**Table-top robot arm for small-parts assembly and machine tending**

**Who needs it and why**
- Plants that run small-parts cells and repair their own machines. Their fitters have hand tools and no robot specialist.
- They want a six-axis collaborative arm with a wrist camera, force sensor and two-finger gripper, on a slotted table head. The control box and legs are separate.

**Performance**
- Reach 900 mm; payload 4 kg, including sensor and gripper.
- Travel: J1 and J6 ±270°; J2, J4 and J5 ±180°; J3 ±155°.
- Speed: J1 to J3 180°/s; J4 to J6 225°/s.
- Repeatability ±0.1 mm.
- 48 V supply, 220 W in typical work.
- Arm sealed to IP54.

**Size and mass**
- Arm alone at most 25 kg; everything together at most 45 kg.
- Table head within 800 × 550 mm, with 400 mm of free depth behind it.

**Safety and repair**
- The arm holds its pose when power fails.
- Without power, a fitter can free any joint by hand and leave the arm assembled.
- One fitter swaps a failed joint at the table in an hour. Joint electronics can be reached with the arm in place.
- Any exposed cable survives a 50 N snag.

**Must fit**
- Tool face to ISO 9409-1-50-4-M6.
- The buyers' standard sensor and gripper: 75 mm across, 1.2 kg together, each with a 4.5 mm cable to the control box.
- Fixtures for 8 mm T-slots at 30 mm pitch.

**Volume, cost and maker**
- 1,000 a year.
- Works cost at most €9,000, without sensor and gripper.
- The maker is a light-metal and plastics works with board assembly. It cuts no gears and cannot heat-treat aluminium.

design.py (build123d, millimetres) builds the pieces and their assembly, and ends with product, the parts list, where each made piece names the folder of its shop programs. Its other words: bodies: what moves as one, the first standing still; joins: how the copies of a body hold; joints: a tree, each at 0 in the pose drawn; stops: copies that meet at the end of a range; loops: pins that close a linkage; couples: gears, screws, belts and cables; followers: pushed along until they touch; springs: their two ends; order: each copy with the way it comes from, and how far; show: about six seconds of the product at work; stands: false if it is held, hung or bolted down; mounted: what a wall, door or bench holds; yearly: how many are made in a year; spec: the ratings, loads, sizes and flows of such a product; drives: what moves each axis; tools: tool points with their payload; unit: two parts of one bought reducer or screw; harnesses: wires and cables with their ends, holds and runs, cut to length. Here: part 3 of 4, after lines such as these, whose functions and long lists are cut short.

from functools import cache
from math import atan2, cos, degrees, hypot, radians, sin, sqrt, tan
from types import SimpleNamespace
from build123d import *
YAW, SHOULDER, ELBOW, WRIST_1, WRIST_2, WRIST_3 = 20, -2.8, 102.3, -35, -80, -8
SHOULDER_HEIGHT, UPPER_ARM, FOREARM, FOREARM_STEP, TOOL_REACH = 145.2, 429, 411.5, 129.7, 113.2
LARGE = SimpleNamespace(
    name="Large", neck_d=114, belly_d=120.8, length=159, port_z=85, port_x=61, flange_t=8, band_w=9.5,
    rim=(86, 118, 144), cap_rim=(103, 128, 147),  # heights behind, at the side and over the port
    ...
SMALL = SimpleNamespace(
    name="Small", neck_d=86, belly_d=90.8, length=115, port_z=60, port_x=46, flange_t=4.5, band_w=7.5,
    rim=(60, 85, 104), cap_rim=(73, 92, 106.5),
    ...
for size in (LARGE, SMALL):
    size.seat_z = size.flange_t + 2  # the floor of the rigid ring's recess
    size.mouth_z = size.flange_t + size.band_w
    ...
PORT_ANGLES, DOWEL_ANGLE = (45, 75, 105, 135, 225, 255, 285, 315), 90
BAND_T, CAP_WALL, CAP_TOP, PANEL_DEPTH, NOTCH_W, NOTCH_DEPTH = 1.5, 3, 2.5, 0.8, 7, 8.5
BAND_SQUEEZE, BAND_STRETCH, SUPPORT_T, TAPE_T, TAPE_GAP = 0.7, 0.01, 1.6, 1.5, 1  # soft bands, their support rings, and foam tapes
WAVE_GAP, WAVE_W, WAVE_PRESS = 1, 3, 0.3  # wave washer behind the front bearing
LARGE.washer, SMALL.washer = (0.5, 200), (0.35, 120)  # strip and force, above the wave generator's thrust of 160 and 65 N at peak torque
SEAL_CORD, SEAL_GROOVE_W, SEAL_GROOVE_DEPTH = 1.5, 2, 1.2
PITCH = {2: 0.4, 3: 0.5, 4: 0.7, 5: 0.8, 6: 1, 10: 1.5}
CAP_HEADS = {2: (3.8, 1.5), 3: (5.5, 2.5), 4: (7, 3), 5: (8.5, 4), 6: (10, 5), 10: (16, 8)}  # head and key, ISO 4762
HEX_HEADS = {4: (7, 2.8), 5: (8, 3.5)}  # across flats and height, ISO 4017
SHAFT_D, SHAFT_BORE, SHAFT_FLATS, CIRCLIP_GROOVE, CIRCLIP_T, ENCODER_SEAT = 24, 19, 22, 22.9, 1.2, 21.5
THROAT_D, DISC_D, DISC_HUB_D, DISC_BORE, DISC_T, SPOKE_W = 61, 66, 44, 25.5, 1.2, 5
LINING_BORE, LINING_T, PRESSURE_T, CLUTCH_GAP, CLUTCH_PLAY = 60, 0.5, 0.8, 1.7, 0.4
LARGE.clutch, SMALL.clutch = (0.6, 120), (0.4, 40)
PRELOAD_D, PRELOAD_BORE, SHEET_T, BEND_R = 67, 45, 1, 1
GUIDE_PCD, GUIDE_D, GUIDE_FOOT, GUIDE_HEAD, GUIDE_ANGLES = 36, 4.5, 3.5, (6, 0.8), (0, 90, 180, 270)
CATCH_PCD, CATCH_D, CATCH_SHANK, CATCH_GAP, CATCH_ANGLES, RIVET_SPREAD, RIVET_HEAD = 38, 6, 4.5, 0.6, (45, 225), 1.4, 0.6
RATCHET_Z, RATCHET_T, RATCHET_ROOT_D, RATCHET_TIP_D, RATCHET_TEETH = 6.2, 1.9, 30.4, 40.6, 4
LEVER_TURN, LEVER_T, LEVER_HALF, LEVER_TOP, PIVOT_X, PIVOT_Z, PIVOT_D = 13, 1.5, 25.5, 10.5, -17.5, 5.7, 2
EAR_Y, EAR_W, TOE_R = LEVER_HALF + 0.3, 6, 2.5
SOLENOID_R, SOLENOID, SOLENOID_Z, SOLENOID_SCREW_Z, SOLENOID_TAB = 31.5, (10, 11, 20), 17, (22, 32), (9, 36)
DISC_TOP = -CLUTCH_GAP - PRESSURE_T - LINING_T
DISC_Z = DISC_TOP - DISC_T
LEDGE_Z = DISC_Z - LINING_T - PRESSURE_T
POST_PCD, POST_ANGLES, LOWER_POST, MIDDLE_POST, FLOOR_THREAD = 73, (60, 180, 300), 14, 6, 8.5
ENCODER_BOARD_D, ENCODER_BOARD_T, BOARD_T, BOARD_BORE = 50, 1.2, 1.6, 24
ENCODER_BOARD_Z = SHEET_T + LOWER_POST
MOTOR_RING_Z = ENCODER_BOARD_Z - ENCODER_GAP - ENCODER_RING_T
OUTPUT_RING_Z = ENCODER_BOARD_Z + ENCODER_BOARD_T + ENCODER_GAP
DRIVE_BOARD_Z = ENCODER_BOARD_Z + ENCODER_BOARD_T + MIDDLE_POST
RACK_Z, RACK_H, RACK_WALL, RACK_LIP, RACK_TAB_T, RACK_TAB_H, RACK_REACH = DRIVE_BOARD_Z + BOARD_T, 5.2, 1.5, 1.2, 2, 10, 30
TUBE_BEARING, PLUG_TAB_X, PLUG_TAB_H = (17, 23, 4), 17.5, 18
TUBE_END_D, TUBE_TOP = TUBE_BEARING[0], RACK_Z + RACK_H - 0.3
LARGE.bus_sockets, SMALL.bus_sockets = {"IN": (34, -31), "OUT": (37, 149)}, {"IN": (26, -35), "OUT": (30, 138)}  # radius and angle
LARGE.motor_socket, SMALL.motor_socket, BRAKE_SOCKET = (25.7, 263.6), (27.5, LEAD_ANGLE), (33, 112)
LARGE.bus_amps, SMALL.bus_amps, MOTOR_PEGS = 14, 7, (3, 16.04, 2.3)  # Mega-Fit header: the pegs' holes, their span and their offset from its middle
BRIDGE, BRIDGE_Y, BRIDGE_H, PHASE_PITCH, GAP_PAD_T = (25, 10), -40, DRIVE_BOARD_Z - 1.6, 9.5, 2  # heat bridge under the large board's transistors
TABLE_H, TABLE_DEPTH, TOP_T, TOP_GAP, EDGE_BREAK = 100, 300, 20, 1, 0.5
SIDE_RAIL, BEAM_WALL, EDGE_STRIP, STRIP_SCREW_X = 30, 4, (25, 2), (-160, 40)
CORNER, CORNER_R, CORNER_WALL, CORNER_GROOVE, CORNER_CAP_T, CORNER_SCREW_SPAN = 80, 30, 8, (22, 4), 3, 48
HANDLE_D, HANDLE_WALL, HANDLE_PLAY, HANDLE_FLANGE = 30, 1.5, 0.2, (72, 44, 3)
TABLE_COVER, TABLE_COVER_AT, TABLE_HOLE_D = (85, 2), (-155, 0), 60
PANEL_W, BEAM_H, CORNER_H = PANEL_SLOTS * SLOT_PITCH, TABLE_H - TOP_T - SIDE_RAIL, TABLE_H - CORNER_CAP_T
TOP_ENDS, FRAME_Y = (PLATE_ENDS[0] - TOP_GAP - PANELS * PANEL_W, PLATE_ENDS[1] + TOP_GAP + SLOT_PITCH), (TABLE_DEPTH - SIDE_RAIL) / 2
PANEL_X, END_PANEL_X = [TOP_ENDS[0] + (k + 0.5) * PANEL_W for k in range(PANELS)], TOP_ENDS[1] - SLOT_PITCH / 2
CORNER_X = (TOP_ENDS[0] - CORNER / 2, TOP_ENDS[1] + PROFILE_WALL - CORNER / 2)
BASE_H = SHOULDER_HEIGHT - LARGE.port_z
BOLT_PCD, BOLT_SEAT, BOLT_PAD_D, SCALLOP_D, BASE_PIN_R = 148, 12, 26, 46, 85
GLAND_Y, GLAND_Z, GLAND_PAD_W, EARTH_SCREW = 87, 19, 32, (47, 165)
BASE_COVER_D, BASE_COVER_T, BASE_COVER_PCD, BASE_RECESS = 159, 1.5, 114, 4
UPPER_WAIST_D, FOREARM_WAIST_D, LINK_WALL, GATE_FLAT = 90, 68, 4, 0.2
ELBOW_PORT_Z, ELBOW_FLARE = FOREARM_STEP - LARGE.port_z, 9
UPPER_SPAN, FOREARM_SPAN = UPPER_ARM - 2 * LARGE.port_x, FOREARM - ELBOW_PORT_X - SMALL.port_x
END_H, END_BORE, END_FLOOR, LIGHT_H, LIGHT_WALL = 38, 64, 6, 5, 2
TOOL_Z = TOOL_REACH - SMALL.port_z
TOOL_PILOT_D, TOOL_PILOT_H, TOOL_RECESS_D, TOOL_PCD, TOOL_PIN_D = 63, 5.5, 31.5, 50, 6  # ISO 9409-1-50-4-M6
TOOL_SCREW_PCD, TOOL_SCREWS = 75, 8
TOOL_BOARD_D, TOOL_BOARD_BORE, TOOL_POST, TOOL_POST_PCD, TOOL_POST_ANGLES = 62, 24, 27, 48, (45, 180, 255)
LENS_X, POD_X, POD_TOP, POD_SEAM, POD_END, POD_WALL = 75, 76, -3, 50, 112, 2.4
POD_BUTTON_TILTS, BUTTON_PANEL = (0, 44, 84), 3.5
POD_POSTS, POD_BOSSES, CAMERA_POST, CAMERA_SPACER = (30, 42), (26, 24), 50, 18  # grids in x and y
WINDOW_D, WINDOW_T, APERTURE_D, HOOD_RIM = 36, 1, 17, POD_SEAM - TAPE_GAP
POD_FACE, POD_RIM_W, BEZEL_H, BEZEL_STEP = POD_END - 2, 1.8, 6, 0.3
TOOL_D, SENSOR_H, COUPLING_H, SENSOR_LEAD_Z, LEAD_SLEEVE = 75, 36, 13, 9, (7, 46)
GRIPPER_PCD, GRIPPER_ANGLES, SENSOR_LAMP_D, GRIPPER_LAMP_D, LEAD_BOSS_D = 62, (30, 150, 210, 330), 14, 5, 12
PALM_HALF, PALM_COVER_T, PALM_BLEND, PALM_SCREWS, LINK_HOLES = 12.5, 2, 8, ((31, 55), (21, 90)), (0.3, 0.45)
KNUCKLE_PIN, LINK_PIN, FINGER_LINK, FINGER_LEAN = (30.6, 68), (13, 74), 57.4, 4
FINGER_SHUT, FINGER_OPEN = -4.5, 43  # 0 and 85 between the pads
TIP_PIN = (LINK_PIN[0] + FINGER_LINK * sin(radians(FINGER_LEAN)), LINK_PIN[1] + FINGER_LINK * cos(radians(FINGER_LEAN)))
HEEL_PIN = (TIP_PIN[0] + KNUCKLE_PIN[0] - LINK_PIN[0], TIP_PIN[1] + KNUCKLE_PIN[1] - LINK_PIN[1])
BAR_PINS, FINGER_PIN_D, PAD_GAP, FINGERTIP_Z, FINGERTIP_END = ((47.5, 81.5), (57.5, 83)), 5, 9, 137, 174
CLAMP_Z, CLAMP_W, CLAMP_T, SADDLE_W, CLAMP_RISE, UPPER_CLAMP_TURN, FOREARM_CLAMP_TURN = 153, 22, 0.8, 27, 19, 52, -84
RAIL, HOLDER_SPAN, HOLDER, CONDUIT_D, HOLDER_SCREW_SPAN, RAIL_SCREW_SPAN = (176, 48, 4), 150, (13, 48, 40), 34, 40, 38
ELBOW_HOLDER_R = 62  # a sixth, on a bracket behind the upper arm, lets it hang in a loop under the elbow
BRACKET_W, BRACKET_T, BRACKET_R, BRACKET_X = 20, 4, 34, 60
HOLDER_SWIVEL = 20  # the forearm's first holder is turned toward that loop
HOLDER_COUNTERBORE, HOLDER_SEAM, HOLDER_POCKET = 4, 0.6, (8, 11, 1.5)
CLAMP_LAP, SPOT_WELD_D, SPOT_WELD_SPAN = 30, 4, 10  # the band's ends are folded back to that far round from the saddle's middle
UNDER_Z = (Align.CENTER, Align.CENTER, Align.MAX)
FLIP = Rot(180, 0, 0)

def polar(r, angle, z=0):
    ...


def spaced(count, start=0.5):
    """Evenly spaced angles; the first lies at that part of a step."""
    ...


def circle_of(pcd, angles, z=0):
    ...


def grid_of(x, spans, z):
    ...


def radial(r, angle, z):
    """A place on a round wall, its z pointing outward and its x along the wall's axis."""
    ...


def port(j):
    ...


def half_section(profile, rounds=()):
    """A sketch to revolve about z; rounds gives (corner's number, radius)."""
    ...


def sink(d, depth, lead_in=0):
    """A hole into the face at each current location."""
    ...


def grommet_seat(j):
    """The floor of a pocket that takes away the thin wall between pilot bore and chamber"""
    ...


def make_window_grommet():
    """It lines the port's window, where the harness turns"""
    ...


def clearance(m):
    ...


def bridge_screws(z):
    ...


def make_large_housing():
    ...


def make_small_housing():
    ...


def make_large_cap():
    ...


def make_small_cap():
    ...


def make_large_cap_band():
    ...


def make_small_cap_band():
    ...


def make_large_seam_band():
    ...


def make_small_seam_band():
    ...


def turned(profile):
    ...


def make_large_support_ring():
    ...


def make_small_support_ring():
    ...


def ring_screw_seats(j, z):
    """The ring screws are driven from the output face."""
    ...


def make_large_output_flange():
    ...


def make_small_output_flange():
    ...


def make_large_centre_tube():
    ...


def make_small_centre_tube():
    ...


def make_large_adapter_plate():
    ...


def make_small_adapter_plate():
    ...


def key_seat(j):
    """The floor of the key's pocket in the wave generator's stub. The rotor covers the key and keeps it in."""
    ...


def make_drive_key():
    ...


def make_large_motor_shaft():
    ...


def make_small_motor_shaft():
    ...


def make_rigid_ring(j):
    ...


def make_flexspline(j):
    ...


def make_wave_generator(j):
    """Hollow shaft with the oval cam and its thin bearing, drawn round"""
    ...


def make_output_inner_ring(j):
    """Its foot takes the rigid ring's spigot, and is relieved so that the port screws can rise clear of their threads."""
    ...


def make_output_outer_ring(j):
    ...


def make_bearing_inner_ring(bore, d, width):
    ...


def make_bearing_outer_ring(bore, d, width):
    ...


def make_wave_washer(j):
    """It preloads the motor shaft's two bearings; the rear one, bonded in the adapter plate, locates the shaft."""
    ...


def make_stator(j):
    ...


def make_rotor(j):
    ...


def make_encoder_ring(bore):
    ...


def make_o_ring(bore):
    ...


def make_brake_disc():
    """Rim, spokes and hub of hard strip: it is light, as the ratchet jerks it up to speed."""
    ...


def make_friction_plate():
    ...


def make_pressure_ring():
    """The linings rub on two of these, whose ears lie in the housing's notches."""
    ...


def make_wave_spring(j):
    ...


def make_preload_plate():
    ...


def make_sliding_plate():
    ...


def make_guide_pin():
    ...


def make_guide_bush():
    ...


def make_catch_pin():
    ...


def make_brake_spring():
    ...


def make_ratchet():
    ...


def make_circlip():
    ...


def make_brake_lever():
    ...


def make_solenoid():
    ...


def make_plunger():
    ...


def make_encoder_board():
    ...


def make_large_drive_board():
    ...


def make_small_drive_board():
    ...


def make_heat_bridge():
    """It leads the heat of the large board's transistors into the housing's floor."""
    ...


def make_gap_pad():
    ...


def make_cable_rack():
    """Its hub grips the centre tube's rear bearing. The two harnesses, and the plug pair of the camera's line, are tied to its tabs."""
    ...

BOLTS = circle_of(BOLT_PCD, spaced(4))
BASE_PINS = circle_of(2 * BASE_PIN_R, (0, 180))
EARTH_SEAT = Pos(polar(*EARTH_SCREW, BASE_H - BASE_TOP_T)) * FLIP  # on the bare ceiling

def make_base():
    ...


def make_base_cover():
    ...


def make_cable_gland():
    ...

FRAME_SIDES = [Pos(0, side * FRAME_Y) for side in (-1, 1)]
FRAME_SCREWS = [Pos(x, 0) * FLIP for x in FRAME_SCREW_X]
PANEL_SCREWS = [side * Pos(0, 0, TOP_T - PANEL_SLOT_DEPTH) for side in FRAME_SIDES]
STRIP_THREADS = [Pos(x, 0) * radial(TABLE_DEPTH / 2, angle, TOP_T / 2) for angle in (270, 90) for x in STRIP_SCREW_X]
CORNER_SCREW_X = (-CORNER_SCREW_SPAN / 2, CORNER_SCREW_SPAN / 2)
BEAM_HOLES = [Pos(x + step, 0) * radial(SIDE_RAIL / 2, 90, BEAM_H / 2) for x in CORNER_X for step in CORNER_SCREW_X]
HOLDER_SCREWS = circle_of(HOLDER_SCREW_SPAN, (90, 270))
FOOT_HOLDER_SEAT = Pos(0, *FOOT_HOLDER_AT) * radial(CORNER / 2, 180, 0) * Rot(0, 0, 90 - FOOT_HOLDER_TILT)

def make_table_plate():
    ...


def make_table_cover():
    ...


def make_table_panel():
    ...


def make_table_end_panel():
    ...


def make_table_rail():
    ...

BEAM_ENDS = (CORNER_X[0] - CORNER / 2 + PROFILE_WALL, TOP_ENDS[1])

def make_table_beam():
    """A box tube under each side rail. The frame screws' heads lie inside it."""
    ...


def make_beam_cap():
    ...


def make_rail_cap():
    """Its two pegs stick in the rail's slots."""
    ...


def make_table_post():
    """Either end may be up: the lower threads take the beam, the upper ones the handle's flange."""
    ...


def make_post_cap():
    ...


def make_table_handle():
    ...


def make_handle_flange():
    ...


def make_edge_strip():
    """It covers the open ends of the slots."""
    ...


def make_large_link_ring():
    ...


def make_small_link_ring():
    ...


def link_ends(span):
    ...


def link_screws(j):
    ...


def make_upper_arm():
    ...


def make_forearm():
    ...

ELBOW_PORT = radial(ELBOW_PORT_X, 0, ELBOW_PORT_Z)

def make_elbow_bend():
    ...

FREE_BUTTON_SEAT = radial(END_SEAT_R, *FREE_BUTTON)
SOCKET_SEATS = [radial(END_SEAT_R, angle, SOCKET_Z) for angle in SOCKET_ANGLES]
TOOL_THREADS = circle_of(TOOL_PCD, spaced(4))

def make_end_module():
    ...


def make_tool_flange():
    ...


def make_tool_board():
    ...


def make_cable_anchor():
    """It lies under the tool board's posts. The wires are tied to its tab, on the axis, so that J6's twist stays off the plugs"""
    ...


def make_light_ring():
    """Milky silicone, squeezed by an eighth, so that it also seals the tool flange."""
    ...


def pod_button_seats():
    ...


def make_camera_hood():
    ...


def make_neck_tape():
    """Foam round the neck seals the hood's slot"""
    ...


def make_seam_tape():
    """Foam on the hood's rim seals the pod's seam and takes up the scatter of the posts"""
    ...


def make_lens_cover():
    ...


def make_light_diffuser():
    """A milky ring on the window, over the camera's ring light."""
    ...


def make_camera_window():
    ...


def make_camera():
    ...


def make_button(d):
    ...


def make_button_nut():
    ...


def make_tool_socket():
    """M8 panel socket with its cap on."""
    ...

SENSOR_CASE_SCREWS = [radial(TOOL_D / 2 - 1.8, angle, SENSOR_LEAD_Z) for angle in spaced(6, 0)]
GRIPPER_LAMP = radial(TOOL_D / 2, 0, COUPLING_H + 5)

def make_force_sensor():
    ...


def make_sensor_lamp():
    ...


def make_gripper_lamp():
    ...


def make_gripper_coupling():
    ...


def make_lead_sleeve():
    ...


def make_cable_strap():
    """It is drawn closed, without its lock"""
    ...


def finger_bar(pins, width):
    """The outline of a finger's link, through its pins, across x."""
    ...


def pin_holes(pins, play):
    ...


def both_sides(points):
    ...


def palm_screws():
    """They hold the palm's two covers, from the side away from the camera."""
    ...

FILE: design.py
def make_gripper_body():
    with BuildPart() as part:
        revolve(half_section([(0, COUPLING_H), (TOOL_D / 2, COUPLING_H, 0.3), (TOOL_D / 2, 50, 1.5), (0, 50)]), Axis.Z)
        with BuildSketch(Plane.YZ) as palm:
            Polygon(*both_sides([(33, 46), (42.5, 68), (19, 99)]), align=None)
            fillet(palm.vertices().filter_by(lambda v: v.Y > 60), 7)
        extrude(amount=PALM_HALF, both=True)
        with BuildSketch(Plane.YZ):  # the covers
            offset(palm.sketch_local, -1.2)
        extrude(amount=PALM_HALF + PALM_COVER_T, both=True)
        with BuildSketch(Plane.XZ):  # they blend into the round body
            reach = PALM_HALF + PALM_COVER_T + PALM_BLEND - 0.5
            with Locations((0, 49)):
                Rectangle(2 * reach - 1, PALM_BLEND, align=(Align.CENTER, Align.MIN))
            with Locations(both_sides([(reach, 49.9 + PALM_BLEND)])):
                Circle(PALM_BLEND, mode=Mode.SUBTRACT)
        extrude(amount=PALM_SCREWS[0][0] - 5, both=True)
        with Locations((0, KNUCKLE_PIN[0] + 8, KNUCKLE_PIN[1] + 5), (0, -KNUCKLE_PIN[0] - 8, KNUCKLE_PIN[1] + 5)):
            Box(10.2, 32, 30, mode=Mode.SUBTRACT)
        with Locations((0, 0, KNUCKLE_PIN[1] - 1.5)):  # gear room
            Box(10.2, 48, 46, mode=Mode.SUBTRACT)
        extrude(pin_holes(both_sides([KNUCKLE_PIN]), 0.06), 13.2, both=True, mode=Mode.SUBTRACT)
        extrude(pin_holes(both_sides([LINK_PIN]), 0.06), 20, both=True, mode=Mode.SUBTRACT)
        with Locations(circle_of(GRIPPER_PCD, GRIPPER_ANGLES, 50)):
            sink(clearance(5), 50)
            sink(9, 10)
        with Locations([place * Pos(0, 0, 3) for place in palm_screws()]):
            sink(7, 3)
            sink(3, 9.5)
        with Locations(GRIPPER_LAMP):
            sink(GRIPPER_LAMP_D, 2)
    return part.part


def make_knuckle():
    with BuildPart() as part:
        extrude(finger_bar([KNUCKLE_PIN, *BAR_PINS], 11), 5, both=True)
        extrude(finger_bar([KNUCKLE_PIN, BAR_PINS[1]], 11), 5, both=True)
        extrude(pin_holes([KNUCKLE_PIN], 0), 13, both=True)
        with BuildSketch(Plane.YZ):  # worm wheel sector
            with BuildLine():
                rim = CenterArc(KNUCKLE_PIN, KNUCKLE_PIN[0] - 0.3, 178, FINGER_OPEN - FINGER_SHUT + 2)
                Polyline(rim @ 1, KNUCKLE_PIN, rim @ 0)
            make_face()
            SlotArc(Edge.make_circle(18.6, Plane((*KNUCKLE_PIN, 0)), 170, 203), 6, mode=Mode.SUBTRACT)  # round the link's pin
        extrude(amount=4, both=True)
        extrude(pin_holes(BAR_PINS, 0), 5, both=True, mode=Mode.SUBTRACT)
    return part.part


def make_finger_bar():
    with BuildPart() as part:
        extrude(finger_bar([*BAR_PINS, (43, 112), HEEL_PIN], 13), 13.5, both=True)
        with Locations((0, 52, 79), (0, HEEL_PIN[0] - 4, HEEL_PIN[1] + 3)):
            Box(10.1, 30, 22, mode=Mode.SUBTRACT)
        extrude(pin_holes([*BAR_PINS, HEEL_PIN], 0), 14, both=True, mode=Mode.SUBTRACT)
    return part.part


def make_finger_link():
    with BuildPart() as part:
        extrude(finger_bar([LINK_PIN, TIP_PIN], 11), 19, both=True)
        with Locations((0, LINK_PIN[0], LINK_PIN[1])):
            Box(29.2, 30, 60, mode=Mode.SUBTRACT)
        with Locations((0, *TIP_PIN)):
            Box(22.2, 30, 28, mode=Mode.SUBTRACT)
        extrude(pin_holes([LINK_PIN, TIP_PIN], 0), 20, both=True, mode=Mode.SUBTRACT)
        with BuildSketch(Plane.YZ):
            with Locations([Vector(LINK_PIN) * (1 - share) + Vector(TIP_PIN) * share for share in LINK_HOLES]):
                Circle(1)
        extrude(amount=20, both=True, mode=Mode.SUBTRACT)
    return part.part


def make_finger():
    with BuildPart() as part:
        extrude(finger_bar([TIP_PIN, HEEL_PIN], 11), 4.95, both=True)
        with Locations((0, TIP_PIN[0], FINGERTIP_Z)):
            Box(22, 15, 11, align=UNDER_Z)
        extrude(pin_holes([TIP_PIN, HEEL_PIN], 0.06), 12, both=True, mode=Mode.SUBTRACT)
    return part.part


def make_fingertip():
    face = PAD_GAP / 2 + 1.5
    with BuildPart() as part:
        with BuildSketch(Plane.YZ) as side:
            Polygon((face, FINGERTIP_Z), (face + 19, FINGERTIP_Z), (face + 19, FINGERTIP_Z + 9), (face + 6.5, FINGERTIP_Z + 15),
                    (face + 6, FINGERTIP_END), (face, FINGERTIP_END), align=None)
            fillet(side.vertices().filter_by(lambda v: v.X > face + 1 and v.Y > FINGERTIP_Z + 1), 2.5)
        extrude(amount=11, both=True)
    return part.part


def make_finger_pad():
    with BuildPart() as part:
        with Locations((0, PAD_GAP / 2 + 0.75, FINGERTIP_END)):
            Box(22, 1.5, FINGERTIP_END - FINGERTIP_Z, align=UNDER_Z)
    return part.part


# ---------------------------------------------------------------- conduit holders: clamps with x outward from the link, z along it; rail, bracket and holder with x along it, z outward
def band_screws(waist_d, lug=0):
    return [Pos(waist_d / 2 + 8.5, 0) * radial(SADDLE_W / 2 + lug, side, 0) for side in (90, 270)]


def rail_threads(waist_d):
    return [radial(waist_d / 2 + CLAMP_RISE, 0, 0) * spot for spot in circle_of(RAIL_SCREW_SPAN, (90, 270))]


def make_clamp_band(waist_d):
    """Its ends are doubled and spot-welded, and its two lugs are screwed to the saddle's sides."""
    r = waist_d / 2 + 2
    lap, weld = degrees(CLAMP_LAP / r), degrees((CLAMP_LAP - 1.5 * SPOT_WELD_D) / r)
    with BuildPart() as part:
        with BuildSketch():
            Circle(r + 2 * CLAMP_T)
            Polygon((0, 0), polar(2 * r, -lap), polar(2 * r, lap), align=None, mode=Mode.INTERSECT)
            for grow, mode in ((CLAMP_T, Mode.ADD), (0, Mode.SUBTRACT)):
                Circle(r + grow, mode=mode)
                Rectangle(waist_d / 2 + 13.5, SADDLE_W + 2 * grow, align=(Align.MIN, Align.CENTER), mode=mode)
        extrude(amount=CLAMP_W / 2, both=True)
        with Locations(band_screws(waist_d, CLAMP_T)):
            sink(clearance(5), CLAMP_T)
        with Locations([radial(r + 2 * CLAMP_T + 0.1, angle, z / 2) for angle in (-weld, weld) for z in (-SPOT_WELD_SPAN, SPOT_WELD_SPAN)]):
            sink(SPOT_WELD_D, CLAMP_T / 2)
    return part.part


def make_clamp_saddle(waist_d):
    with BuildPart() as part:
        with BuildSketch():
            with Locations((waist_d / 2 + CLAMP_RISE, 0)):
                Rectangle(5, RAIL[1], align=(Align.MAX, Align.CENTER))
                Rectangle(2 * CLAMP_RISE, SADDLE_W, align=(Align.MAX, Align.CENTER))
            Circle(waist_d / 2 + 2, mode=Mode.SUBTRACT)
        extrude(amount=CLAMP_W / 2, both=True)
        with Locations(rail_threads(waist_d)):
            sink(4, 5)
        with Locations(band_screws(waist_d)):
            sink(5, 12)
    return part.part


def make_clamp_liner(waist_d):
    """A strip laid round the link, drawn as a closed ring"""
    r, half = waist_d / 2, CLAMP_W / 2
    return turned([(r - 0.1, -half - 2.5), (r + 3.5, -half - 2.5, 1), (r + 3.5, -half), (r + 2.2, -half), (r + 2.2, half), (r + 3.5, half),
                   (r + 3.5, half + 2.5, 1), (r - 0.1, half + 2.5)])


RAIL_SEATS = [Pos(side * HOLDER_SPAN / 2, 0, RAIL[2]) * Rot(0, 0, turn) for side, turn in ((-1, 0), (1, 0), (-1, HOLDER_SWIVEL))]


def rail_outline():
    with BuildSketch() as outline:
        RectangleRounded(*RAIL[:2], 4)
        with Locations((0, 0), (BRACKET_X, 0)), GridLocations(0, RAIL_SCREW_SPAN, 1, 2):
            Circle(clearance(4) / 2, mode=Mode.SUBTRACT)
        with GridLocations(HOLDER_SPAN / 2, 0, 2, 1):
            SlotOverall(48, 18, mode=Mode.SUBTRACT)
    return outline.sketch


def make_conduit_rail():
    with BuildPart() as part:
        extrude(rail_outline(), RAIL[2])
        with Locations(RAIL_SEATS), Locations(HOLDER_SCREWS):
            Hole(1.5)
    return part.part


BRACKET_DROP = UPPER_WAIST_D / 2 + CLAMP_RISE  # from the rail to the upper arm's axis
BRACKET_END = BRACKET_DROP + HOLDER[1] / 2 + 2
ELBOW_HOLDER_SEAT = Pos(BRACKET_X, -ELBOW_HOLDER_R, -BRACKET_DROP) * Rot(90, 0, 0) * Rot(0, 0, 180)
BRACKET_SCREWS = [Pos(BRACKET_X, 0) * spot for spot in circle_of(RAIL_SCREW_SPAN, (90, 270))]


def make_conduit_bracket():
    """A strip under the upper arm's rail, rolled a quarter round the arm"""
    with BuildPart() as part:
        with BuildSketch(Plane.YZ.offset(BRACKET_X)) as section:
            outer, inner = [(-ELBOW_HOLDER_R + inset, -inset) for inset in (0, BRACKET_T)]
            Polygon((RAIL[1] / 2, 0), outer, (outer[0], -BRACKET_END), (inner[0], -BRACKET_END), inner, (RAIL[1] / 2, -BRACKET_T), align=None)
            for corner, radius in ((outer, BRACKET_R + BRACKET_T), (inner, BRACKET_R)):
                fillet(section.vertices().sort_by_distance(corner)[0], radius)
        extrude(amount=BRACKET_W / 2, both=True)
        with Locations(BRACKET_SCREWS):
            sink(4, BRACKET_T)
        with Locations(ELBOW_HOLDER_SEAT), Locations(HOLDER_SCREWS):
            sink(3, BRACKET_T)
    return part.part


def make_conduit_holder():
    """Two half shells, drawn as one"""
    with BuildPart() as part:
        with BuildSketch(Plane.YZ) as face:
            Rectangle(*HOLDER[1:], align=(Align.CENTER, Align.MIN))
            chamfer(face.vertices().group_by(Axis.Y)[-1], 5)
            with Locations((0, HOLDER[2] / 2)):
                Circle(CONDUIT_D / 2, mode=Mode.SUBTRACT)
        extrude(amount=HOLDER[0] / 2, both=True)
        with Locations((0, HOLDER_SCREW_SPAN / 2, HOLDER[2]), (0, -HOLDER_SCREW_SPAN / 2, HOLDER[2])):
            sink(clearance(3), HOLDER[2])
            sink(6.2, HOLDER_COUNTERBORE)
        with BuildSketch(Plane.XY.offset(HOLDER[2] / 2)):  # the seam between the halves
            Rectangle(HOLDER[0] + 1, HOLDER[1] + 1)
            Rectangle(HOLDER[0] - 1, HOLDER[1] - 1, mode=Mode.SUBTRACT)
        extrude(amount=HOLDER_SEAM / 2, both=True, mode=Mode.SUBTRACT)
        with Locations([(0, y * HOLDER[1] / 2, HOLDER[2] / 2 + z * (HOLDER_POCKET[1] / 2 + 2.5)) for y in (-1, 1) for z in (-1, 1)]):  # pockets between ribs
            Box(HOLDER_POCKET[0], 2 * HOLDER_POCKET[2], HOLDER_POCKET[1], mode=Mode.SUBTRACT)
    return part.part

# ---------------------------------------------------------------- standard parts
def socket_screw(profile, key, depth):
    with BuildPart() as part:
        revolve(half_section(profile), Axis.Z)
        with BuildSketch(Plane.XY.offset(profile[-1][1])):
            RegularPolygon(key / 2, 6, major_radius=False)
        extrude(amount=-depth, mode=Mode.SUBTRACT)
    return part.part


def make_low_screw(m, length):
    head, top = CAP_HEADS[m][0] / 2, 0.7 * m
    return socket_screw([(0, -length), (m / 2, -length, 0.12 * m), (m / 2, 0), (head, 0), (head, top, 0.1 * m), (0, top)], m / 2 + 0.5, 0.55 * m)


def make_cap_screw(m, length):
    head, key = CAP_HEADS[m]
    return socket_screw([(0, -length), (m / 2, -length, 0.12 * m), (m / 2, 0), (head / 2, 0), (head / 2, m, 0.1 * m), (0, m)], key, 0.55 * m)


def make_hex_screw(m, length):
    flats, height = HEX_HEADS[m]
    corner = flats / 2 / cos(radians(30)) + 0.1
    with BuildPart() as part:
        revolve(half_section([(0, -length), (m / 2, -length, 0.12 * m), (m / 2, 0), (corner, 0, corner - flats / 2 + 0.05), (corner, height, corner - flats / 2 + 0.05),
                              (0, height)]), Axis.Z)
        with BuildSketch():
            RegularPolygon(flats / 2, 6, major_radius=False)
        extrude(amount=length, both=True, mode=Mode.INTERSECT)
    return part.part


def make_button_screw(m, length):
    return socket_screw([(0, -length), (m / 2, -length, 0.12 * m), (m / 2, 0), (0.95 * m, 0), (0.95 * m, 0.1 * m), (0.75 * m, 0.38 * m),
                         (0.45 * m, 0.55 * m), (0, 0.55 * m)], m / 2 + 0.5, 0.35 * m)


def make_countersunk_screw(m, length):
    return socket_screw([(0, -length), (m / 2, -length, 0.1 * m), (m / 2, -0.62 * m), (1.12 * m, 0), (0, 0)], m / 2 + 0.5, 0.4 * m)


def make_tapping_screw():
    return socket_screw([(0, -13), (0.3, -13), (1.45, -10.7), (1.45, 0), (2.75, 0), (2.75, 2.4, 1), (0, 2.4)], 2, 1.3)


def make_pin(d, length):
    return turned([(0, 0), (d / 2, 0, 0.1 * d), (d / 2, length, 0.1 * d), (0, length)])


def make_rivet(grip):
    r = PIVOT_D / 2
    return turned([(0, -grip - 1.2), (1.75, -grip - 1.2, 0.9), (1.75, -grip), (r, -grip), (r, 0), (1.75, 0), (1.75, 1.2, 0.9), (0, 1.2)])


def make_standoff(length, stud):
    with BuildPart() as part:
        with BuildSketch():
            RegularPolygon(2.5, 6, major_radius=False, rotation=30)
        extrude(amount=length)
        Cylinder(1.5, stud, align=UNDER_Z)
        with Locations((0, 0, length)):
            sink(3, min(length - 1, 8))
    return part.part


# ---------------------------------------------------------------- places
BASE, TOP = Pos(0, 0, TABLE_H), Pos(0, 0, TABLE_H - TOP_T)
CORNERS = [Pos(CORNER_X[end], side * (TABLE_DEPTH + CORNER) / 2) for end, side in ((1, 1), (0, 1), (0, -1), (1, -1))]
CORNER_TURNS = [Pos(), Pos(0, 0, CORNER_H) * Rot(0, 180, 0), Rot(0, 0, 180), Pos(0, 0, CORNER_H) * FLIP]
FRONT, BACK = Rot(90, 0, 0), Rot(-90, 0, 0)  # z points out of that side of the table
HANDLE_ENDS = [Pos(CORNER_X[0], side * TABLE_DEPTH / 2, CORNER_H - BEAM_H / 2) * inward for side, inward in ((-1, BACK), (1, FRONT))]
BEAM_CAPS, RAIL_CAPS = [[side * Pos(x, 0) * radial(0, angle, z) for x, angle in zip(ends, (180, 0)) for side in FRAME_SIDES]
                        for ends, z in ((BEAM_ENDS, BEAM_H / 2), (TOP_ENDS, BEAM_H + SIDE_RAIL / 2))]
POST_SCREWS = [Pos(hole.position.X, 0, BEAM_H / 2) * inward * Pos(0, 0, SIDE_RAIL - TABLE_DEPTH / 2) for inward in (BACK, FRONT) for hole in BEAM_HOLES]
J1 = BASE * Pos(0, 0, BASE_H) * Rot(0, 0, YAW - 90)
J2 = J1 * port(LARGE) * Rot(0, 0, SHOULDER)
J3 = J2 * Pos(UPPER_ARM, 0) * Rot(0, 0, 180)
BEND = J3 * Rot(0, 0, 180 + ELBOW) * FLIP
J4 = BEND * Pos(FOREARM, 0, ELBOW_PORT_Z - SMALL.port_z) * Rot(0, 0, 180)
J5 = J4 * Rot(0, 0, -WRIST_1) * port(SMALL).inverse()
J6 = J5 * Rot(0, 0, -WRIST_2) * port(SMALL).inverse()
END = J6 * Rot(0, 0, 180 - WRIST_3) * FLIP
SENSOR, GRIPPER = END * Pos(0, 0, TOOL_Z), END * Pos(0, 0, TOOL_Z + SENSOR_H)
FINGERS = [GRIPPER, GRIPPER * Rot(0, 0, 180)]
UPPER, FORE = J2 * port(LARGE), BEND * ELBOW_PORT
JOINTS = [(J1, LARGE), (J2, LARGE), (J3, LARGE), (J4, SMALL), (J5, SMALL), (J6, SMALL)]
FLOORS = [place * Pos(0, 0, j.floor_z) for place, j in JOINTS]
LARGE.places, SMALL.places = [J1, J2, J3], [J4, J5, J6]
LARGE.outputs = [BASE * Pos(0, 0, BASE_H), J1 * port(LARGE), BEND * FLIP]
SMALL.outputs = [J5 * port(SMALL), J6 * port(SMALL), END * FLIP]
LARGE.links, SMALL.links = [UPPER * end for end in link_ends(UPPER_SPAN)], [FORE * end for end in link_ends(FOREARM_SPAN)]
CLAMPS = [UPPER * Pos(0, 0, CLAMP_Z) * Rot(0, 0, UPPER_CLAMP_TURN), FORE * Pos(0, 0, CLAMP_Z) * Rot(0, 0, FOREARM_CLAMP_TURN)]
RAILS = [clamp * radial(waist / 2 + CLAMP_RISE, 0, 0) for clamp, waist in zip(CLAMPS, (UPPER_WAIST_D, FOREARM_WAIST_D))]
BAND_SCREWS = [clamp * spot for clamp, waist in zip(CLAMPS, (UPPER_WAIST_D, FOREARM_WAIST_D)) for spot in band_screws(waist, CLAMP_T)]
HOLDERS = [rail * RAIL_SEATS[k] for rail, seats in zip(RAILS, ((0, 1), (2, 1))) for k in seats]
HOLDERS += [CORNERS[1] * CORNER_TURNS[1] * FOOT_HOLDER_SEAT, RAILS[0] * ELBOW_HOLDER_SEAT]
LEAD_SEATS = [SENSOR * radial(TOOL_D / 2, -90, SENSOR_LEAD_Z), GRIPPER * radial(TOOL_D / 2, -90, COUPLING_H / 2)]
GLAND = BASE * radial(GLAND_Y, 90, GLAND_Z)
TOOL_BOARD = END * Pos(0, 0, END_FLOOR + SHEET_T + TOOL_POST)
CAMERA = END * Pos(LENS_X, 0, END_H + CAMERA_POST)
RIVETS = [Rot(0, 0, LEVER_TURN) * Pos(PIVOT_X, 0) * radial(EAR_Y + SHEET_T, side, PIVOT_Z) for side in (90, 270)]
RIVET_GRIP = 3


def each(frames, *spots):
    """Every spot in every frame."""
    return [frame * spot for frame in frames for spot in spots]


def copies(piece, frames, *spots):
    return [place * piece for place in each(frames, *(spots or [Pos()]))]


def up(z):
    return Pos(0, 0, z)


def cap_post(j):
    """Foot and length of the posts that the cap is screwed to."""
    foot = j.floor_z if j is LARGE else j.floor_z + RACK_Z + RACK_H
    return foot, round(j.length - NOTCH_DEPTH - CAP_TOP - foot, 1)


if __name__ == "__main__":
    assembly = Compound(children=[
        TOP * make_table_plate(),  # Table plate-1
        *copies(make_table_panel(), [TOP], *[Pos(x, 0) for x in PANEL_X]),  # Table panel
        TOP * Pos(END_PANEL_X, 0) * make_table_end_panel(),  # Table end panel-1
        *copies(make_cap_screw(4, 16), [TOP * Pos(x, 0) for x in (*PANEL_X, END_PANEL_X)], *PANEL_SCREWS),  # Panel screw
        *copies(make_table_rail(), FRAME_SIDES, up(BEAM_H)),  # Table rail
        *copies(make_table_beam(), FRAME_SIDES),  # Table beam
        *copies(make_cap_screw(6, 45), each(FRAME_SIDES, up(BEAM_H - BEAM_WALL)), *FRAME_SCREWS),  # Frame screw
        *copies(make_table_post(), [corner * turn for corner, turn in zip(CORNERS, CORNER_TURNS)]),  # Table post
        *copies(make_cap_screw(5, 40), POST_SCREWS),  # Post screw
        *copies(make_post_cap(), [corner * Rot(0, 0, 90 * k) for k, corner in enumerate(CORNERS)], up(CORNER_H)),  # Post cap
        *copies(make_beam_cap(), BEAM_CAPS),  # Beam cap
        *copies(make_rail_cap(), RAIL_CAPS),  # Rail cap
        HANDLE_ENDS[0] * make_table_handle(),  # Table handle-1
        *copies(make_handle_flange(), HANDLE_ENDS),  # Handle flange
        *copies(make_button_screw(5, 12), HANDLE_ENDS, *[Pos(x, 0, HANDLE_FLANGE[2]) for x in CORNER_SCREW_X]),  # Handle screw
        *copies(make_edge_strip(), [BASE * FRONT], up(TABLE_DEPTH / 2), up(-TABLE_DEPTH / 2 - EDGE_STRIP[1])),  # Edge strip
        *copies(make_button_screw(5, 12), each([TOP], *STRIP_THREADS), up(EDGE_STRIP[1])),  # Strip screw
        BASE * Pos(TABLE_COVER_AT) * make_table_cover(),  # Table cover-1
        *copies(make_pin(6, 16), [BASE * up(-10)], *BASE_PINS),  # Base pin
        BASE * make_base(),  # Base-1
        *copies(make_cap_screw(10, 25), [BASE * up(BOLT_SEAT)], *BOLTS),  # Base bolt
        BASE * up(BASE_RECESS - BASE_COVER_T) * make_base_cover(),  # Base cover-1
        GLAND * make_cable_gland(),  # Cable gland-1
        BASE * EARTH_SEAT * make_cap_screw(4, 8),  # Earth screw-1
        *copies(make_large_housing(), LARGE.places),  # Large housing
        *copies(make_large_cap(), LARGE.places),  # Large cap
        *copies(make_large_cap_band(), LARGE.places),  # Large cap band
        *copies(make_standoff(cap_post(LARGE)[1], 6), LARGE.places, *circle_of(LARGE.cap_pcd, LARGE.cap_angles, cap_post(LARGE)[0])),  # Large cap post
        *copies(make_cap_screw(3, 8), LARGE.places, *circle_of(LARGE.cap_pcd, LARGE.cap_angles, LARGE.length - NOTCH_DEPTH)),  # Large cap screw
        *copies(make_large_support_ring(), LARGE.outputs),  # Large support ring
        *copies(make_large_seam_band(), each(LARGE.places, up(LARGE.flange_t)) + each(LARGE.links, up(LARGE.link_collar))),  # Large seam band
        *copies(make_large_output_flange(), LARGE.outputs),  # Large output flange
        *copies(make_large_centre_tube(), LARGE.outputs),  # Large centre tube
        *copies(make_large_link_ring(), LARGE.links),  # Large link ring
        *copies(make_hex_screw(*LARGE.port_screw), LARGE.outputs, *circle_of(LARGE.port_pcd, PORT_ANGLES, LARGE.flange_t)),  # Large port screw
        *copies(make_low_screw(*LARGE.link_ring_screw), LARGE.links, *circle_of(LARGE.port_pcd, PORT_ANGLES, LARGE.link_seat)),  # Large link ring screw
        *copies(make_pin(*LARGE.dowel), LARGE.outputs + LARGE.links, Pos(polar(LARGE.port_pcd / 2, DOWEL_ANGLE, -LARGE.dowel[1] / 2 - 0.5))),  # Large dowel
        *copies(make_countersunk_screw(*LARGE.link_screw), LARGE.links, *link_screws(LARGE)),  # Large link screw
        *copies(make_o_ring(LARGE.flange_seal), LARGE.outputs, up(LARGE.seat_z - SEAL_GROOVE_DEPTH / 2)),  # Large flange seal
        *copies(make_wave_washer(LARGE), LARGE.outputs, up(LARGE.front_bearing_z - WAVE_GAP)),  # Large wave washer
        *copies(make_rigid_ring(LARGE), LARGE.outputs),  # Large rigid ring
        *copies(make_output_inner_ring(LARGE), LARGE.outputs),  # Large output inner ring
        *copies(make_output_outer_ring(LARGE), LARGE.places),  # Large output outer ring
        *copies(make_cap_screw(*LARGE.ring_screw), LARGE.outputs, *ring_screw_seats(LARGE, LARGE.ring_screw_z)),  # Large ring screw
        *copies(make_flexspline(LARGE), LARGE.places),  # Large flexspline
        *copies(make_wave_generator(LARGE), LARGE.places),  # Large wave generator
        *copies(make_bearing_inner_ring(*LARGE.bearing), LARGE.places, up(LARGE.front_bearing_z), up(LARGE.rear_bearing_z)),  # Large bearing inner ring
        *copies(make_bearing_outer_ring(*LARGE.bearing), LARGE.places, up(LARGE.front_bearing_z), up(LARGE.rear_bearing_z)),  # Large bearing outer ring
        *copies(make_o_ring(LARGE.adapter_seal), LARGE.places, up(LARGE.gear_top + SEAL_GROOVE_DEPTH / 2)),  # Large adapter seal
        *copies(make_large_adapter_plate(), LARGE.places),  # Large adapter plate
        *copies(make_large_motor_shaft(), LARGE.places),  # Large motor shaft
        *copies(make_rotor(LARGE), LARGE.places),  # Large rotor
        *copies(make_stator(LARGE), LARGE.places),  # Large stator
        *copies(make_cap_screw(*LARGE.case_screw), LARGE.places, *circle_of(LARGE.case_pcd, spaced(LARGE.case_screws), LARGE.floor_z)),  # Large case screw
        *copies(make_large_drive_board(), LARGE.places, up(LARGE.floor_z + DRIVE_BOARD_Z)),  # Large drive board
        *copies(make_wave_spring(LARGE), LARGE.places, up(LARGE.floor_z - CLUTCH_GAP)),  # Large wave spring
        *copies(make_heat_bridge(), FLOORS[:3]),  # Heat bridge
        *copies(make_countersunk_screw(3, 25), FLOORS[:3], *bridge_screws(BRIDGE_H)),  # Bridge screw
        *copies(make_gap_pad(), FLOORS[:3], Pos(0, BRIDGE_Y, BRIDGE_H)),  # Gap pad
        *copies(make_small_housing(), SMALL.places),  # Small housing
        *copies(make_small_cap(), SMALL.places),  # Small cap
        *copies(make_small_cap_band(), SMALL.places),  # Small cap band
        *copies(make_standoff(cap_post(SMALL)[1], 10), SMALL.places, *circle_of(SMALL.cap_pcd, SMALL.cap_angles, cap_post(SMALL)[0])),  # Small cap post
        *copies(make_cap_screw(3, 8), SMALL.places, *circle_of(SMALL.cap_pcd, SMALL.cap_angles, SMALL.length - NOTCH_DEPTH)),  # Small cap screw
        *copies(make_small_support_ring(), SMALL.outputs),  # Small support ring
        *copies(make_small_seam_band(), each(SMALL.places, up(SMALL.flange_t)) + each(SMALL.links, up(SMALL.link_collar))),  # Small seam band
        *copies(make_small_output_flange(), SMALL.outputs),  # Small output flange
        *copies(make_small_centre_tube(), SMALL.outputs),  # Small centre tube
        *copies(make_small_link_ring(), SMALL.links),  # Small link ring
        *copies(make_hex_screw(*SMALL.port_screw), SMALL.outputs, *circle_of(SMALL.port_pcd, PORT_ANGLES, SMALL.flange_t)),  # Small port screw
        *copies(make_low_screw(*SMALL.link_ring_screw), SMALL.links, *circle_of(SMALL.port_pcd, PORT_ANGLES, SMALL.link_seat)),  # Small link ring screw
        *copies(make_pin(*SMALL.dowel), SMALL.outputs + SMALL.links, Pos(polar(SMALL.port_pcd / 2, DOWEL_ANGLE, -SMALL.dowel[1] / 2 - 0.5))),  # Small dowel
        *copies(make_countersunk_screw(*SMALL.link_screw), SMALL.links, *link_screws(SMALL)),  # Small link screw
        *copies(make_o_ring(SMALL.flange_seal), SMALL.outputs, up(SMALL.seat_z - SEAL_GROOVE_DEPTH / 2)),  # Small flange seal
        *copies(make_wave_washer(SMALL), SMALL.outputs, up(SMALL.front_bearing_z - WAVE_GAP)),  # Small wave washer
        *copies(make_rigid_ring(SMALL), SMALL.outputs),  # Small rigid ring
        *copies(make_output_inner_ring(SMALL), SMALL.outputs),  # Small output inner ring
        *copies(make_output_outer_ring(SMALL), SMALL.places),  # Small output outer ring
        *copies(make_cap_screw(*SMALL.ring_screw), SMALL.outputs, *ring_screw_seats(SMALL, SMALL.ring_screw_z)),  # Small ring screw
        *copies(make_flexspline(SMALL), SMALL.places),  # Small flexspline
        *copies(make_wave_generator(SMALL), SMALL.places),  # Small wave generator
        *copies(make_bearing_inner_ring(*SMALL.bearing), SMALL.places, up(SMALL.front_bearing_z), up(SMALL.rear_bearing_z)),  # Small bearing inner ring
        *copies(make_bearing_outer_ring(*SMALL.bearing), SMALL.places, up(SMALL.front_bearing_z), up(SMALL.rear_bearing_z)),  # Small bearing outer ring
        *copies(make_o_ring(SMALL.adapter_seal), SMALL.places, up(SMALL.gear_top + SEAL_GROOVE_DEPTH / 2)),  # Small adapter seal
        *copies(make_small_adapter_plate(), SMALL.places),  # Small adapter plate
        *copies(make_small_motor_shaft(), SMALL.places),  # Small motor shaft
        *copies(make_rotor(SMALL), SMALL.places),  # Small rotor
        *copies(make_stator(SMALL), SMALL.places),  # Small stator
        *copies(make_cap_screw(*SMALL.case_screw), SMALL.places, *circle_of(SMALL.case_pcd, spaced(SMALL.case_screws), SMALL.floor_z)),  # Small case screw
        *copies(make_small_drive_board(), SMALL.places, up(SMALL.floor_z + DRIVE_BOARD_Z)),  # Small drive board
        *copies(make_wave_spring(SMALL), SMALL.places, up(SMALL.floor_z - CLUTCH_GAP)),  # Small wave spring
        *copies(make_drive_key(), [place * key_seat(j) for place, j in JOINTS]),  # Drive key
        *copies(make_window_grommet(), [place * grommet_seat(j) for place, j in JOINTS]),  # Window grommet
        *copies(make_brake_disc(), FLOORS, up(DISC_Z)),  # Brake disc
        *copies(make_friction_plate(), FLOORS, up(DISC_Z - LINING_T), up(DISC_TOP)),  # Friction plate
        *copies(make_pressure_ring(), FLOORS, up(LEDGE_Z), up(DISC_TOP + LINING_T)),  # Pressure ring
        *copies(make_preload_plate(), FLOORS),  # Preload plate
        *copies(make_sliding_plate(), FLOORS, up(SHEET_T)),  # Sliding plate
        *copies(make_guide_pin(), FLOORS, *circle_of(GUIDE_PCD, GUIDE_ANGLES, DISC_Z)),  # Guide pin
        *copies(make_brake_spring(), FLOORS, *circle_of(GUIDE_PCD, GUIDE_ANGLES, DISC_TOP)),  # Brake spring
        *copies(make_guide_bush(), FLOORS, *circle_of(GUIDE_PCD, GUIDE_ANGLES, SHEET_T)),  # Guide bush
        *copies(make_catch_pin(), FLOORS, *circle_of(CATCH_PCD, CATCH_ANGLES, SHEET_T)),  # Catch pin
        *copies(make_brake_lever(), FLOORS, Rot(0, 0, LEVER_TURN)),  # Brake lever
        *copies(make_rivet(RIVET_GRIP), FLOORS, *RIVETS),  # Lever rivet
        *copies(make_solenoid(), FLOORS, Pos(0, SOLENOID_R, SOLENOID_Z)),  # Solenoid
        *copies(make_plunger(), FLOORS, Pos(0, SOLENOID_R, LEVER_TOP)),  # Plunger
        *copies(make_cap_screw(2, 3), FLOORS, *[radial(SOLENOID_R + SOLENOID[1] / 2 + SHEET_T, 90, z) for z in SOLENOID_SCREW_Z]),  # Solenoid screw
        *copies(make_ratchet(), FLOORS, up(RATCHET_Z)),  # Ratchet
        *copies(make_circlip(), FLOORS, up(RATCHET_Z + RATCHET_T + 0.05)),  # Circlip
        *copies(make_encoder_ring(ENCODER_SEAT), FLOORS, up(MOTOR_RING_Z)),  # Motor encoder ring
        *copies(make_encoder_ring(TUBE_END_D), FLOORS, up(OUTPUT_RING_Z)),  # Output encoder ring
        *copies(make_standoff(LOWER_POST, 6), FLOORS, *circle_of(POST_PCD, POST_ANGLES, SHEET_T)),  # Lower post
        *copies(make_encoder_board(), FLOORS, up(ENCODER_BOARD_Z)),  # Encoder board
        *copies(make_standoff(MIDDLE_POST, 6), FLOORS, *circle_of(POST_PCD, POST_ANGLES, DRIVE_BOARD_Z - MIDDLE_POST)),  # Middle post
        *copies(make_bearing_inner_ring(*TUBE_BEARING), FLOORS, up(TUBE_TOP - TUBE_BEARING[2])),  # Tube bearing inner ring
        *copies(make_bearing_outer_ring(*TUBE_BEARING), FLOORS, up(TUBE_TOP - TUBE_BEARING[2])),  # Tube bearing outer ring
        *copies(make_cable_rack(), FLOORS, up(RACK_Z)),  # Cable rack
        *copies(make_cap_screw(3, 10), FLOORS[:3], *circle_of(POST_PCD, POST_ANGLES, RACK_Z + RACK_H)),  # Rack screw
        UPPER * make_upper_arm(),  # Upper arm-1
        BEND * make_elbow_bend(),  # Elbow bend-1
        FORE * make_forearm(),  # Forearm-1
        END * make_end_module(),  # End module-1
        END * up(END_FLOOR) * make_cable_anchor(),  # Cable anchor-1
        *copies(make_standoff(TOOL_POST, 6), [END], *circle_of(TOOL_POST_PCD, TOOL_POST_ANGLES, END_FLOOR + SHEET_T)),  # Tool board post
        TOOL_BOARD * make_tool_board(),  # Tool board-1
        *copies(make_button_screw(3, 6), [TOOL_BOARD], *circle_of(TOOL_POST_PCD, TOOL_POST_ANGLES, BOARD_T)),  # Tool board screw
        *copies(make_button_screw(3, 6), [BASE * FLIP], *circle_of(BASE_COVER_PCD, spaced(4), BASE_COVER_T - BASE_RECESS)),  # Base cover screw
        END * up(END_H - BAND_SQUEEZE / 2) * make_light_ring(),  # Light ring-1
        END * make_tool_flange(),  # Tool flange-1
        *copies(make_cap_screw(3, 12), [END], *circle_of(TOOL_SCREW_PCD, spaced(TOOL_SCREWS), TOOL_Z - TOOL_PILOT_H - 3.2)),  # Tool flange screw
        END * FREE_BUTTON_SEAT * make_button(12),  # Guiding button-1
        *copies(make_tool_socket(), [END], *SOCKET_SEATS),  # Tool socket
        END * make_neck_tape(),  # Neck tape-1
        END * make_camera_hood(),  # Camera hood-1
        END * make_seam_tape(),  # Seam tape-1
        *copies(make_button(10), [END], *pod_button_seats()),  # Pod button
        *copies(make_button_nut(), each([END], *pod_button_seats()), up(-BUTTON_PANEL - 2)),  # Button nut
        *copies(make_tapping_screw(), [END], *grid_of(POD_X, POD_BOSSES, END_H)),  # Hood screw
        *copies(make_standoff(CAMERA_POST, 5), [END], *grid_of(LENS_X, POD_POSTS, END_H)),  # Camera post
        CAMERA * make_camera(),  # Camera-1
        *copies(make_standoff(CAMERA_SPACER, 6), [CAMERA], *grid_of(0, POD_POSTS, BOARD_T)),  # Lens cover post
        END * make_lens_cover(),  # Lens cover-1
        END * Pos(LENS_X, 0, POD_FACE - WINDOW_T) * make_camera_window(),  # Camera window-1
        END * Pos(LENS_X, 0, POD_FACE) * make_light_diffuser(),  # Light diffuser-1
        *copies(make_button_screw(3, 8), [END], *grid_of(LENS_X, POD_POSTS, POD_FACE)),  # Lens cover screw
        SENSOR * Pos(TOOL_PCD / 2, 0, -6) * make_pin(TOOL_PIN_D, 12),  # Tool pin-1
        SENSOR * make_force_sensor(),  # Force sensor-1
        *copies(make_button_screw(3, 4), [SENSOR], *SENSOR_CASE_SCREWS),  # Sensor case screw
        LEAD_SEATS[0] * make_sensor_lamp(),  # Sensor lamp-1
        *copies(make_cap_screw(6, 12), [SENSOR * up(6)], *TOOL_THREADS),  # Sensor screw
        GRIPPER * make_gripper_coupling(),  # Gripper coupling-1
        *copies(make_cap_screw(6, 12), [GRIPPER], *circle_of(TOOL_PCD, spaced(4, 0), 4)),  # Coupling screw
        *copies(make_lead_sleeve(), LEAD_SEATS),  # Lead sleeve
        GRIPPER * make_gripper_body(),  # Gripper body-1
        *copies(make_button_screw(3, 6), [GRIPPER], *palm_screws()),  # Palm screw
        GRIPPER * GRIPPER_LAMP * make_gripper_lamp(),  # Gripper lamp-1
        *copies(make_cap_screw(5, 35), [GRIPPER], *circle_of(GRIPPER_PCD, GRIPPER_ANGLES, 40)),  # Gripper screw
        GRIPPER * make_cable_strap(),  # Cable strap-1
        *copies(make_knuckle(), FINGERS),  # Knuckle
        *copies(make_finger_bar(), FINGERS),  # Finger bar
        *copies(make_finger_link(), FINGERS),  # Finger link
        *copies(make_finger(), FINGERS),  # Finger
        *copies(make_fingertip(), FINGERS),  # Fingertip
        *copies(make_finger_pad(), FINGERS),  # Finger pad
        *copies(make_pin(FINGER_PIN_D, 28), FINGERS, *[Pos(-14, *pin) * Rot(0, 90, 0) for pin in (*BAR_PINS, HEEL_PIN)]),  # Bar pin
        *copies(make_pin(FINGER_PIN_D, 39), FINGERS, *[Pos(-19.5, *pin) * Rot(0, 90, 0) for pin in (LINK_PIN, TIP_PIN)]),  # Link pin
        CLAMPS[0] * make_clamp_liner(UPPER_WAIST_D),  # Large clamp liner-1
        CLAMPS[1] * make_clamp_liner(FOREARM_WAIST_D),  # Small clamp liner-1
        CLAMPS[0] * make_clamp_band(UPPER_WAIST_D),  # Large clamp band-1
        CLAMPS[1] * make_clamp_band(FOREARM_WAIST_D),  # Small clamp band-1
        CLAMPS[0] * make_clamp_saddle(UPPER_WAIST_D),  # Large clamp saddle-1
        CLAMPS[1] * make_clamp_saddle(FOREARM_WAIST_D),  # Small clamp saddle-1
        *copies(make_cap_screw(5, 10), BAND_SCREWS),  # Band screw
        *copies(make_conduit_rail(), RAILS),  # Conduit rail

        *copies(make_button_screw(4, 8), RAILS, *circle_of(RAIL_SCREW_SPAN, (90, 270), RAIL[2])),  # Rail screw
        RAILS[0] * make_conduit_bracket(),  # Conduit bracket-1
        *copies(make_button_screw(4, 8), [RAILS[0] * up(RAIL[2])], *BRACKET_SCREWS),  # Bracket screw
        *copies(make_conduit_holder(), HOLDERS),  # Conduit holder
        *copies(make_cap_screw(3, 40), HOLDERS, *circle_of(HOLDER_SCREW_SPAN, (90, 270), HOLDER[2] - HOLDER_COUNTERBORE)),  # Holder screw
    ])


# ---------------------------------------------------------------- how it is joined, moves and goes together
def at(place, *point):
    return [round(v, 4) for v in (place * Pos(*point or (0, 0, 0))).position]


def way(place, *direction):
    return [round(v, 6) for v in (place * Pos(*direction or (0, 0, 1))).position - place.position]


def named(piece, count=1, batch=0):
    """The copies of a piece that make up one batch of that many."""
    return [f"{piece}-{batch * count + k + 1}" for k in range(count)]


def put(names, place, travel=60, side=1):
    return {"put": [names] if isinstance(names, str) else names, "from": way(place, 0, 0, side), "travel": travel}


def group(name, first, *steps):
    return {"group": name, "steps": [{"put": [first] if isinstance(first, str) else first}, *steps]}


def made(name, material, finish, **more):
    return {name: {"folder": name.lower().replace(" ", "_"), "material": material, "finish": finish, **more}}


def bought(name, what, finish=None, material=None, grams=None, **more):
    return {name: {key: value for key, value in dict(bought=what, finish=finish, material=material, grams=grams, **more).items() if value}}


def threads(m, places, depth, male=False, pitch=None):
    return [{"male": male, "d": m, "pitch": pitch or PITCH[m], "from": at(place), "to": at(place, 0, 0, -depth)} for place in places]


def standoff(name, length, stud):
    return bought(name, f"hex standoff M3 x {length:g} + {stud}, male-female", "brass", "brass C360",
                  threads=threads(3, [Pos()], stud, True) + threads(3, [up(length)], min(length - 1, 8)))


GREY, SILVER, PALE, BLACK, RUBBER = "#8b8883 paint", "#d9dadf paint", "#b4b7bb paint", "#2e2d2b paint", "#85827e rubber"
BRIGHT, RED = "zinc steel", "#d9453c plastic"
CAST, BAR, SHEET, HARD_SHEET, PIN_STEEL = "aluminium A356", "aluminium 6061-T6", "steel DC01", "spring steel", "case-hardening steel 16MnCr5"
PROFILE = "aluminium 6063-T6"
SOLENOID_UNIT = "open-frame push solenoid actuator 0420, 12 V, 1.2 W to hold, 9 W to pull in, 1.5 N at 3.5 mm"
GRIPPER_UNIT, SENSOR_UNIT = "two-finger adaptive gripper 2F-85, 24 V 1 A, with motor and worm gearbox", "six-axis force sensor FT 300, 24 V 2 W"
LARGE.gear, SMALL.gear = "strain wave gear set, hat type, high torque, size 25, 100:1, 140 Nm, 204 Nm peak", "strain wave gear set, hat type, size 17, 100:1"
# At full speed the windings give back 43 V (0.135 Nm/A at 317 rad/s) and 44 V (0.11 Nm/A at 397 rad/s).
LARGE.motor, SMALL.motor = "frameless servo motor 88 x 20, 48 V, 1.75 Nm 13 A, 2.5 Nm peak", "frameless servo motor 65 x 12, 48 V, 0.55 Nm 5 A, 0.9 Nm peak"
LARGE.ball_bearing, SMALL.ball_bearing = "sealed ball bearing 6807-2RS, 35 x 47 x 7", "sealed ball bearing 6805-2RS, 25 x 37 x 7"
TUBE_BEARING_UNIT = "shielded ball bearing 6703-ZZ, %d x %d x %d" % TUBE_BEARING
LARGE.grams = dict(rigid=180, flex=120, wave=230, inner=340, outer=400, stator=560, rotor=175, ball_inner=10, ball_outer=19)
SMALL.grams = dict(rigid=62, flex=50, wave=115, inner=145, outer=185, stator=230, rotor=50, ball_inner=8, ball_outer=14)
LARGE.rating, SMALL.rating = dict(rated=140, peak=200, speed=180), dict(rated=39, peak=54, speed=225)  # motor x 101 x 0.8; the small gear's limits


def sized_pieces(j):
    n, g, rollers = j.name, j.grams, f"sealed crossed roller bearing {j.gear_d} mm"
    return {
        **made(f"{n} housing", CAST, GREY), **made(f"{n} cap", "PC-ABS", "#8b8883 plastic"), **made(f"{n} cap band", "TPE", "#dcdde2 plastic"),
        **made(f"{n} support ring", "acetal (POM)", "black plastic", flexible=True), **made(f"{n} seam band", "rubber NBR", RUBBER),
        **made(f"{n} output flange", "aluminium 7075-T6", "aluminium"), **made(f"{n} centre tube", BAR, "aluminium"),
        **made(f"{n} adapter plate", BAR, "aluminium"), **made(f"{n} link ring", BAR, "aluminium"),
        **made(f"{n} motor shaft", "steel C45", "blackened steel"), **made(f"{n} drive board", "FR4", "green"),
        **bought(f"{n} rigid ring", j.gear, "steel", "ductile iron", g["rigid"]),
        **bought(f"{n} flexspline", j.gear, "steel", "alloy steel 42CrMo4", g["flex"]),
        **bought(f"{n} wave generator", j.gear, "steel", "alloy steel 42CrMo4", g["wave"]),
        **bought(f"{n} output inner ring", rollers, "steel", "bearing steel 100Cr6", g["inner"],
                 threads=threads(j.ring_screw[0], ring_screw_seats(j, j.seat_z + j.ring_h), 3 * j.ring_screw[0])),
        **bought(f"{n} output outer ring", rollers, "steel", "bearing steel 100Cr6", g["outer"],
                 threads=threads(j.case_screw[0], circle_of(j.case_pcd, spaced(j.case_screws), j.gear_top - j.brim_t), 14)),
        **bought(f"{n} bearing inner ring", j.ball_bearing, "steel", "bearing steel 100Cr6", g["ball_inner"]),
        **bought(f"{n} bearing outer ring", j.ball_bearing, "steel", "bearing steel 100Cr6", g["ball_outer"]),
        **bought(f"{n} stator", j.motor, "copper", "electrical steel M270-35A", g["stator"]),
        **bought(f"{n} rotor", j.motor, "blackened steel", "steel C45", g["rotor"]),
        **bought(f"{n} flange seal", f"ORING {j.flange_seal}x{SEAL_CORD}"), **bought(f"{n} adapter seal", f"ORING {j.adapter_seal}x{SEAL_CORD}"),
        **bought(f"{n} wave washer", f"wave spring washer for a {j.bearing[1]} mm bearing bore, {j.washer[1]} N", "blackened steel", "spring steel", flexible=True),
        **bought(f"{n} wave spring", f"wave spring washer {LINING_BORE} x {DISC_D}, {j.clutch[1]} N at {CLUTCH_GAP} mm", "blackened steel", "spring steel", flexible=True),
        **bought(f"{n} link ring screw", "low head socket screw DIN 7984 M%d x %d, 10.9" % j.link_ring_screw, "blackened steel", "bolt steel 23MnB4",
                 threads=threads(j.link_ring_screw[0], [Pos()], j.link_ring_screw[1], True)),
        **bought(f"{n} port screw", "ISO4017 M%dx%d" % j.port_screw), **bought(f"{n} ring screw", "ISO4762 M%dx%d" % j.ring_screw),
        **bought(f"{n} case screw", "ISO4762 M%dx%d" % j.case_screw), **bought(f"{n} link screw", "ISO10642 M%dx%d" % j.link_screw),
        **bought(f"{n} cap screw", "ISO4762 M3x8", BRIGHT), **bought(f"{n} dowel", "ISO2338 %dx%d" % j.dowel),
        **standoff(f"{n} cap post", cap_post(j)[1], 6 if j is LARGE else 10)}


def clamp_pieces(j, waist_d):
    return {**bought(f"{j.name} clamp band", f"clamp band {CLAMP_W} x {CLAMP_T} for {waist_d + 4} mm", "chrome", "stainless steel 304", flexible=True),
            **bought(f"{j.name} clamp saddle", f"saddle for a clamp band, {waist_d + 4} mm", "aluminium", BAR,
                     threads=threads(4, rail_threads(waist_d), 5) + threads(5, band_screws(waist_d), 12))}
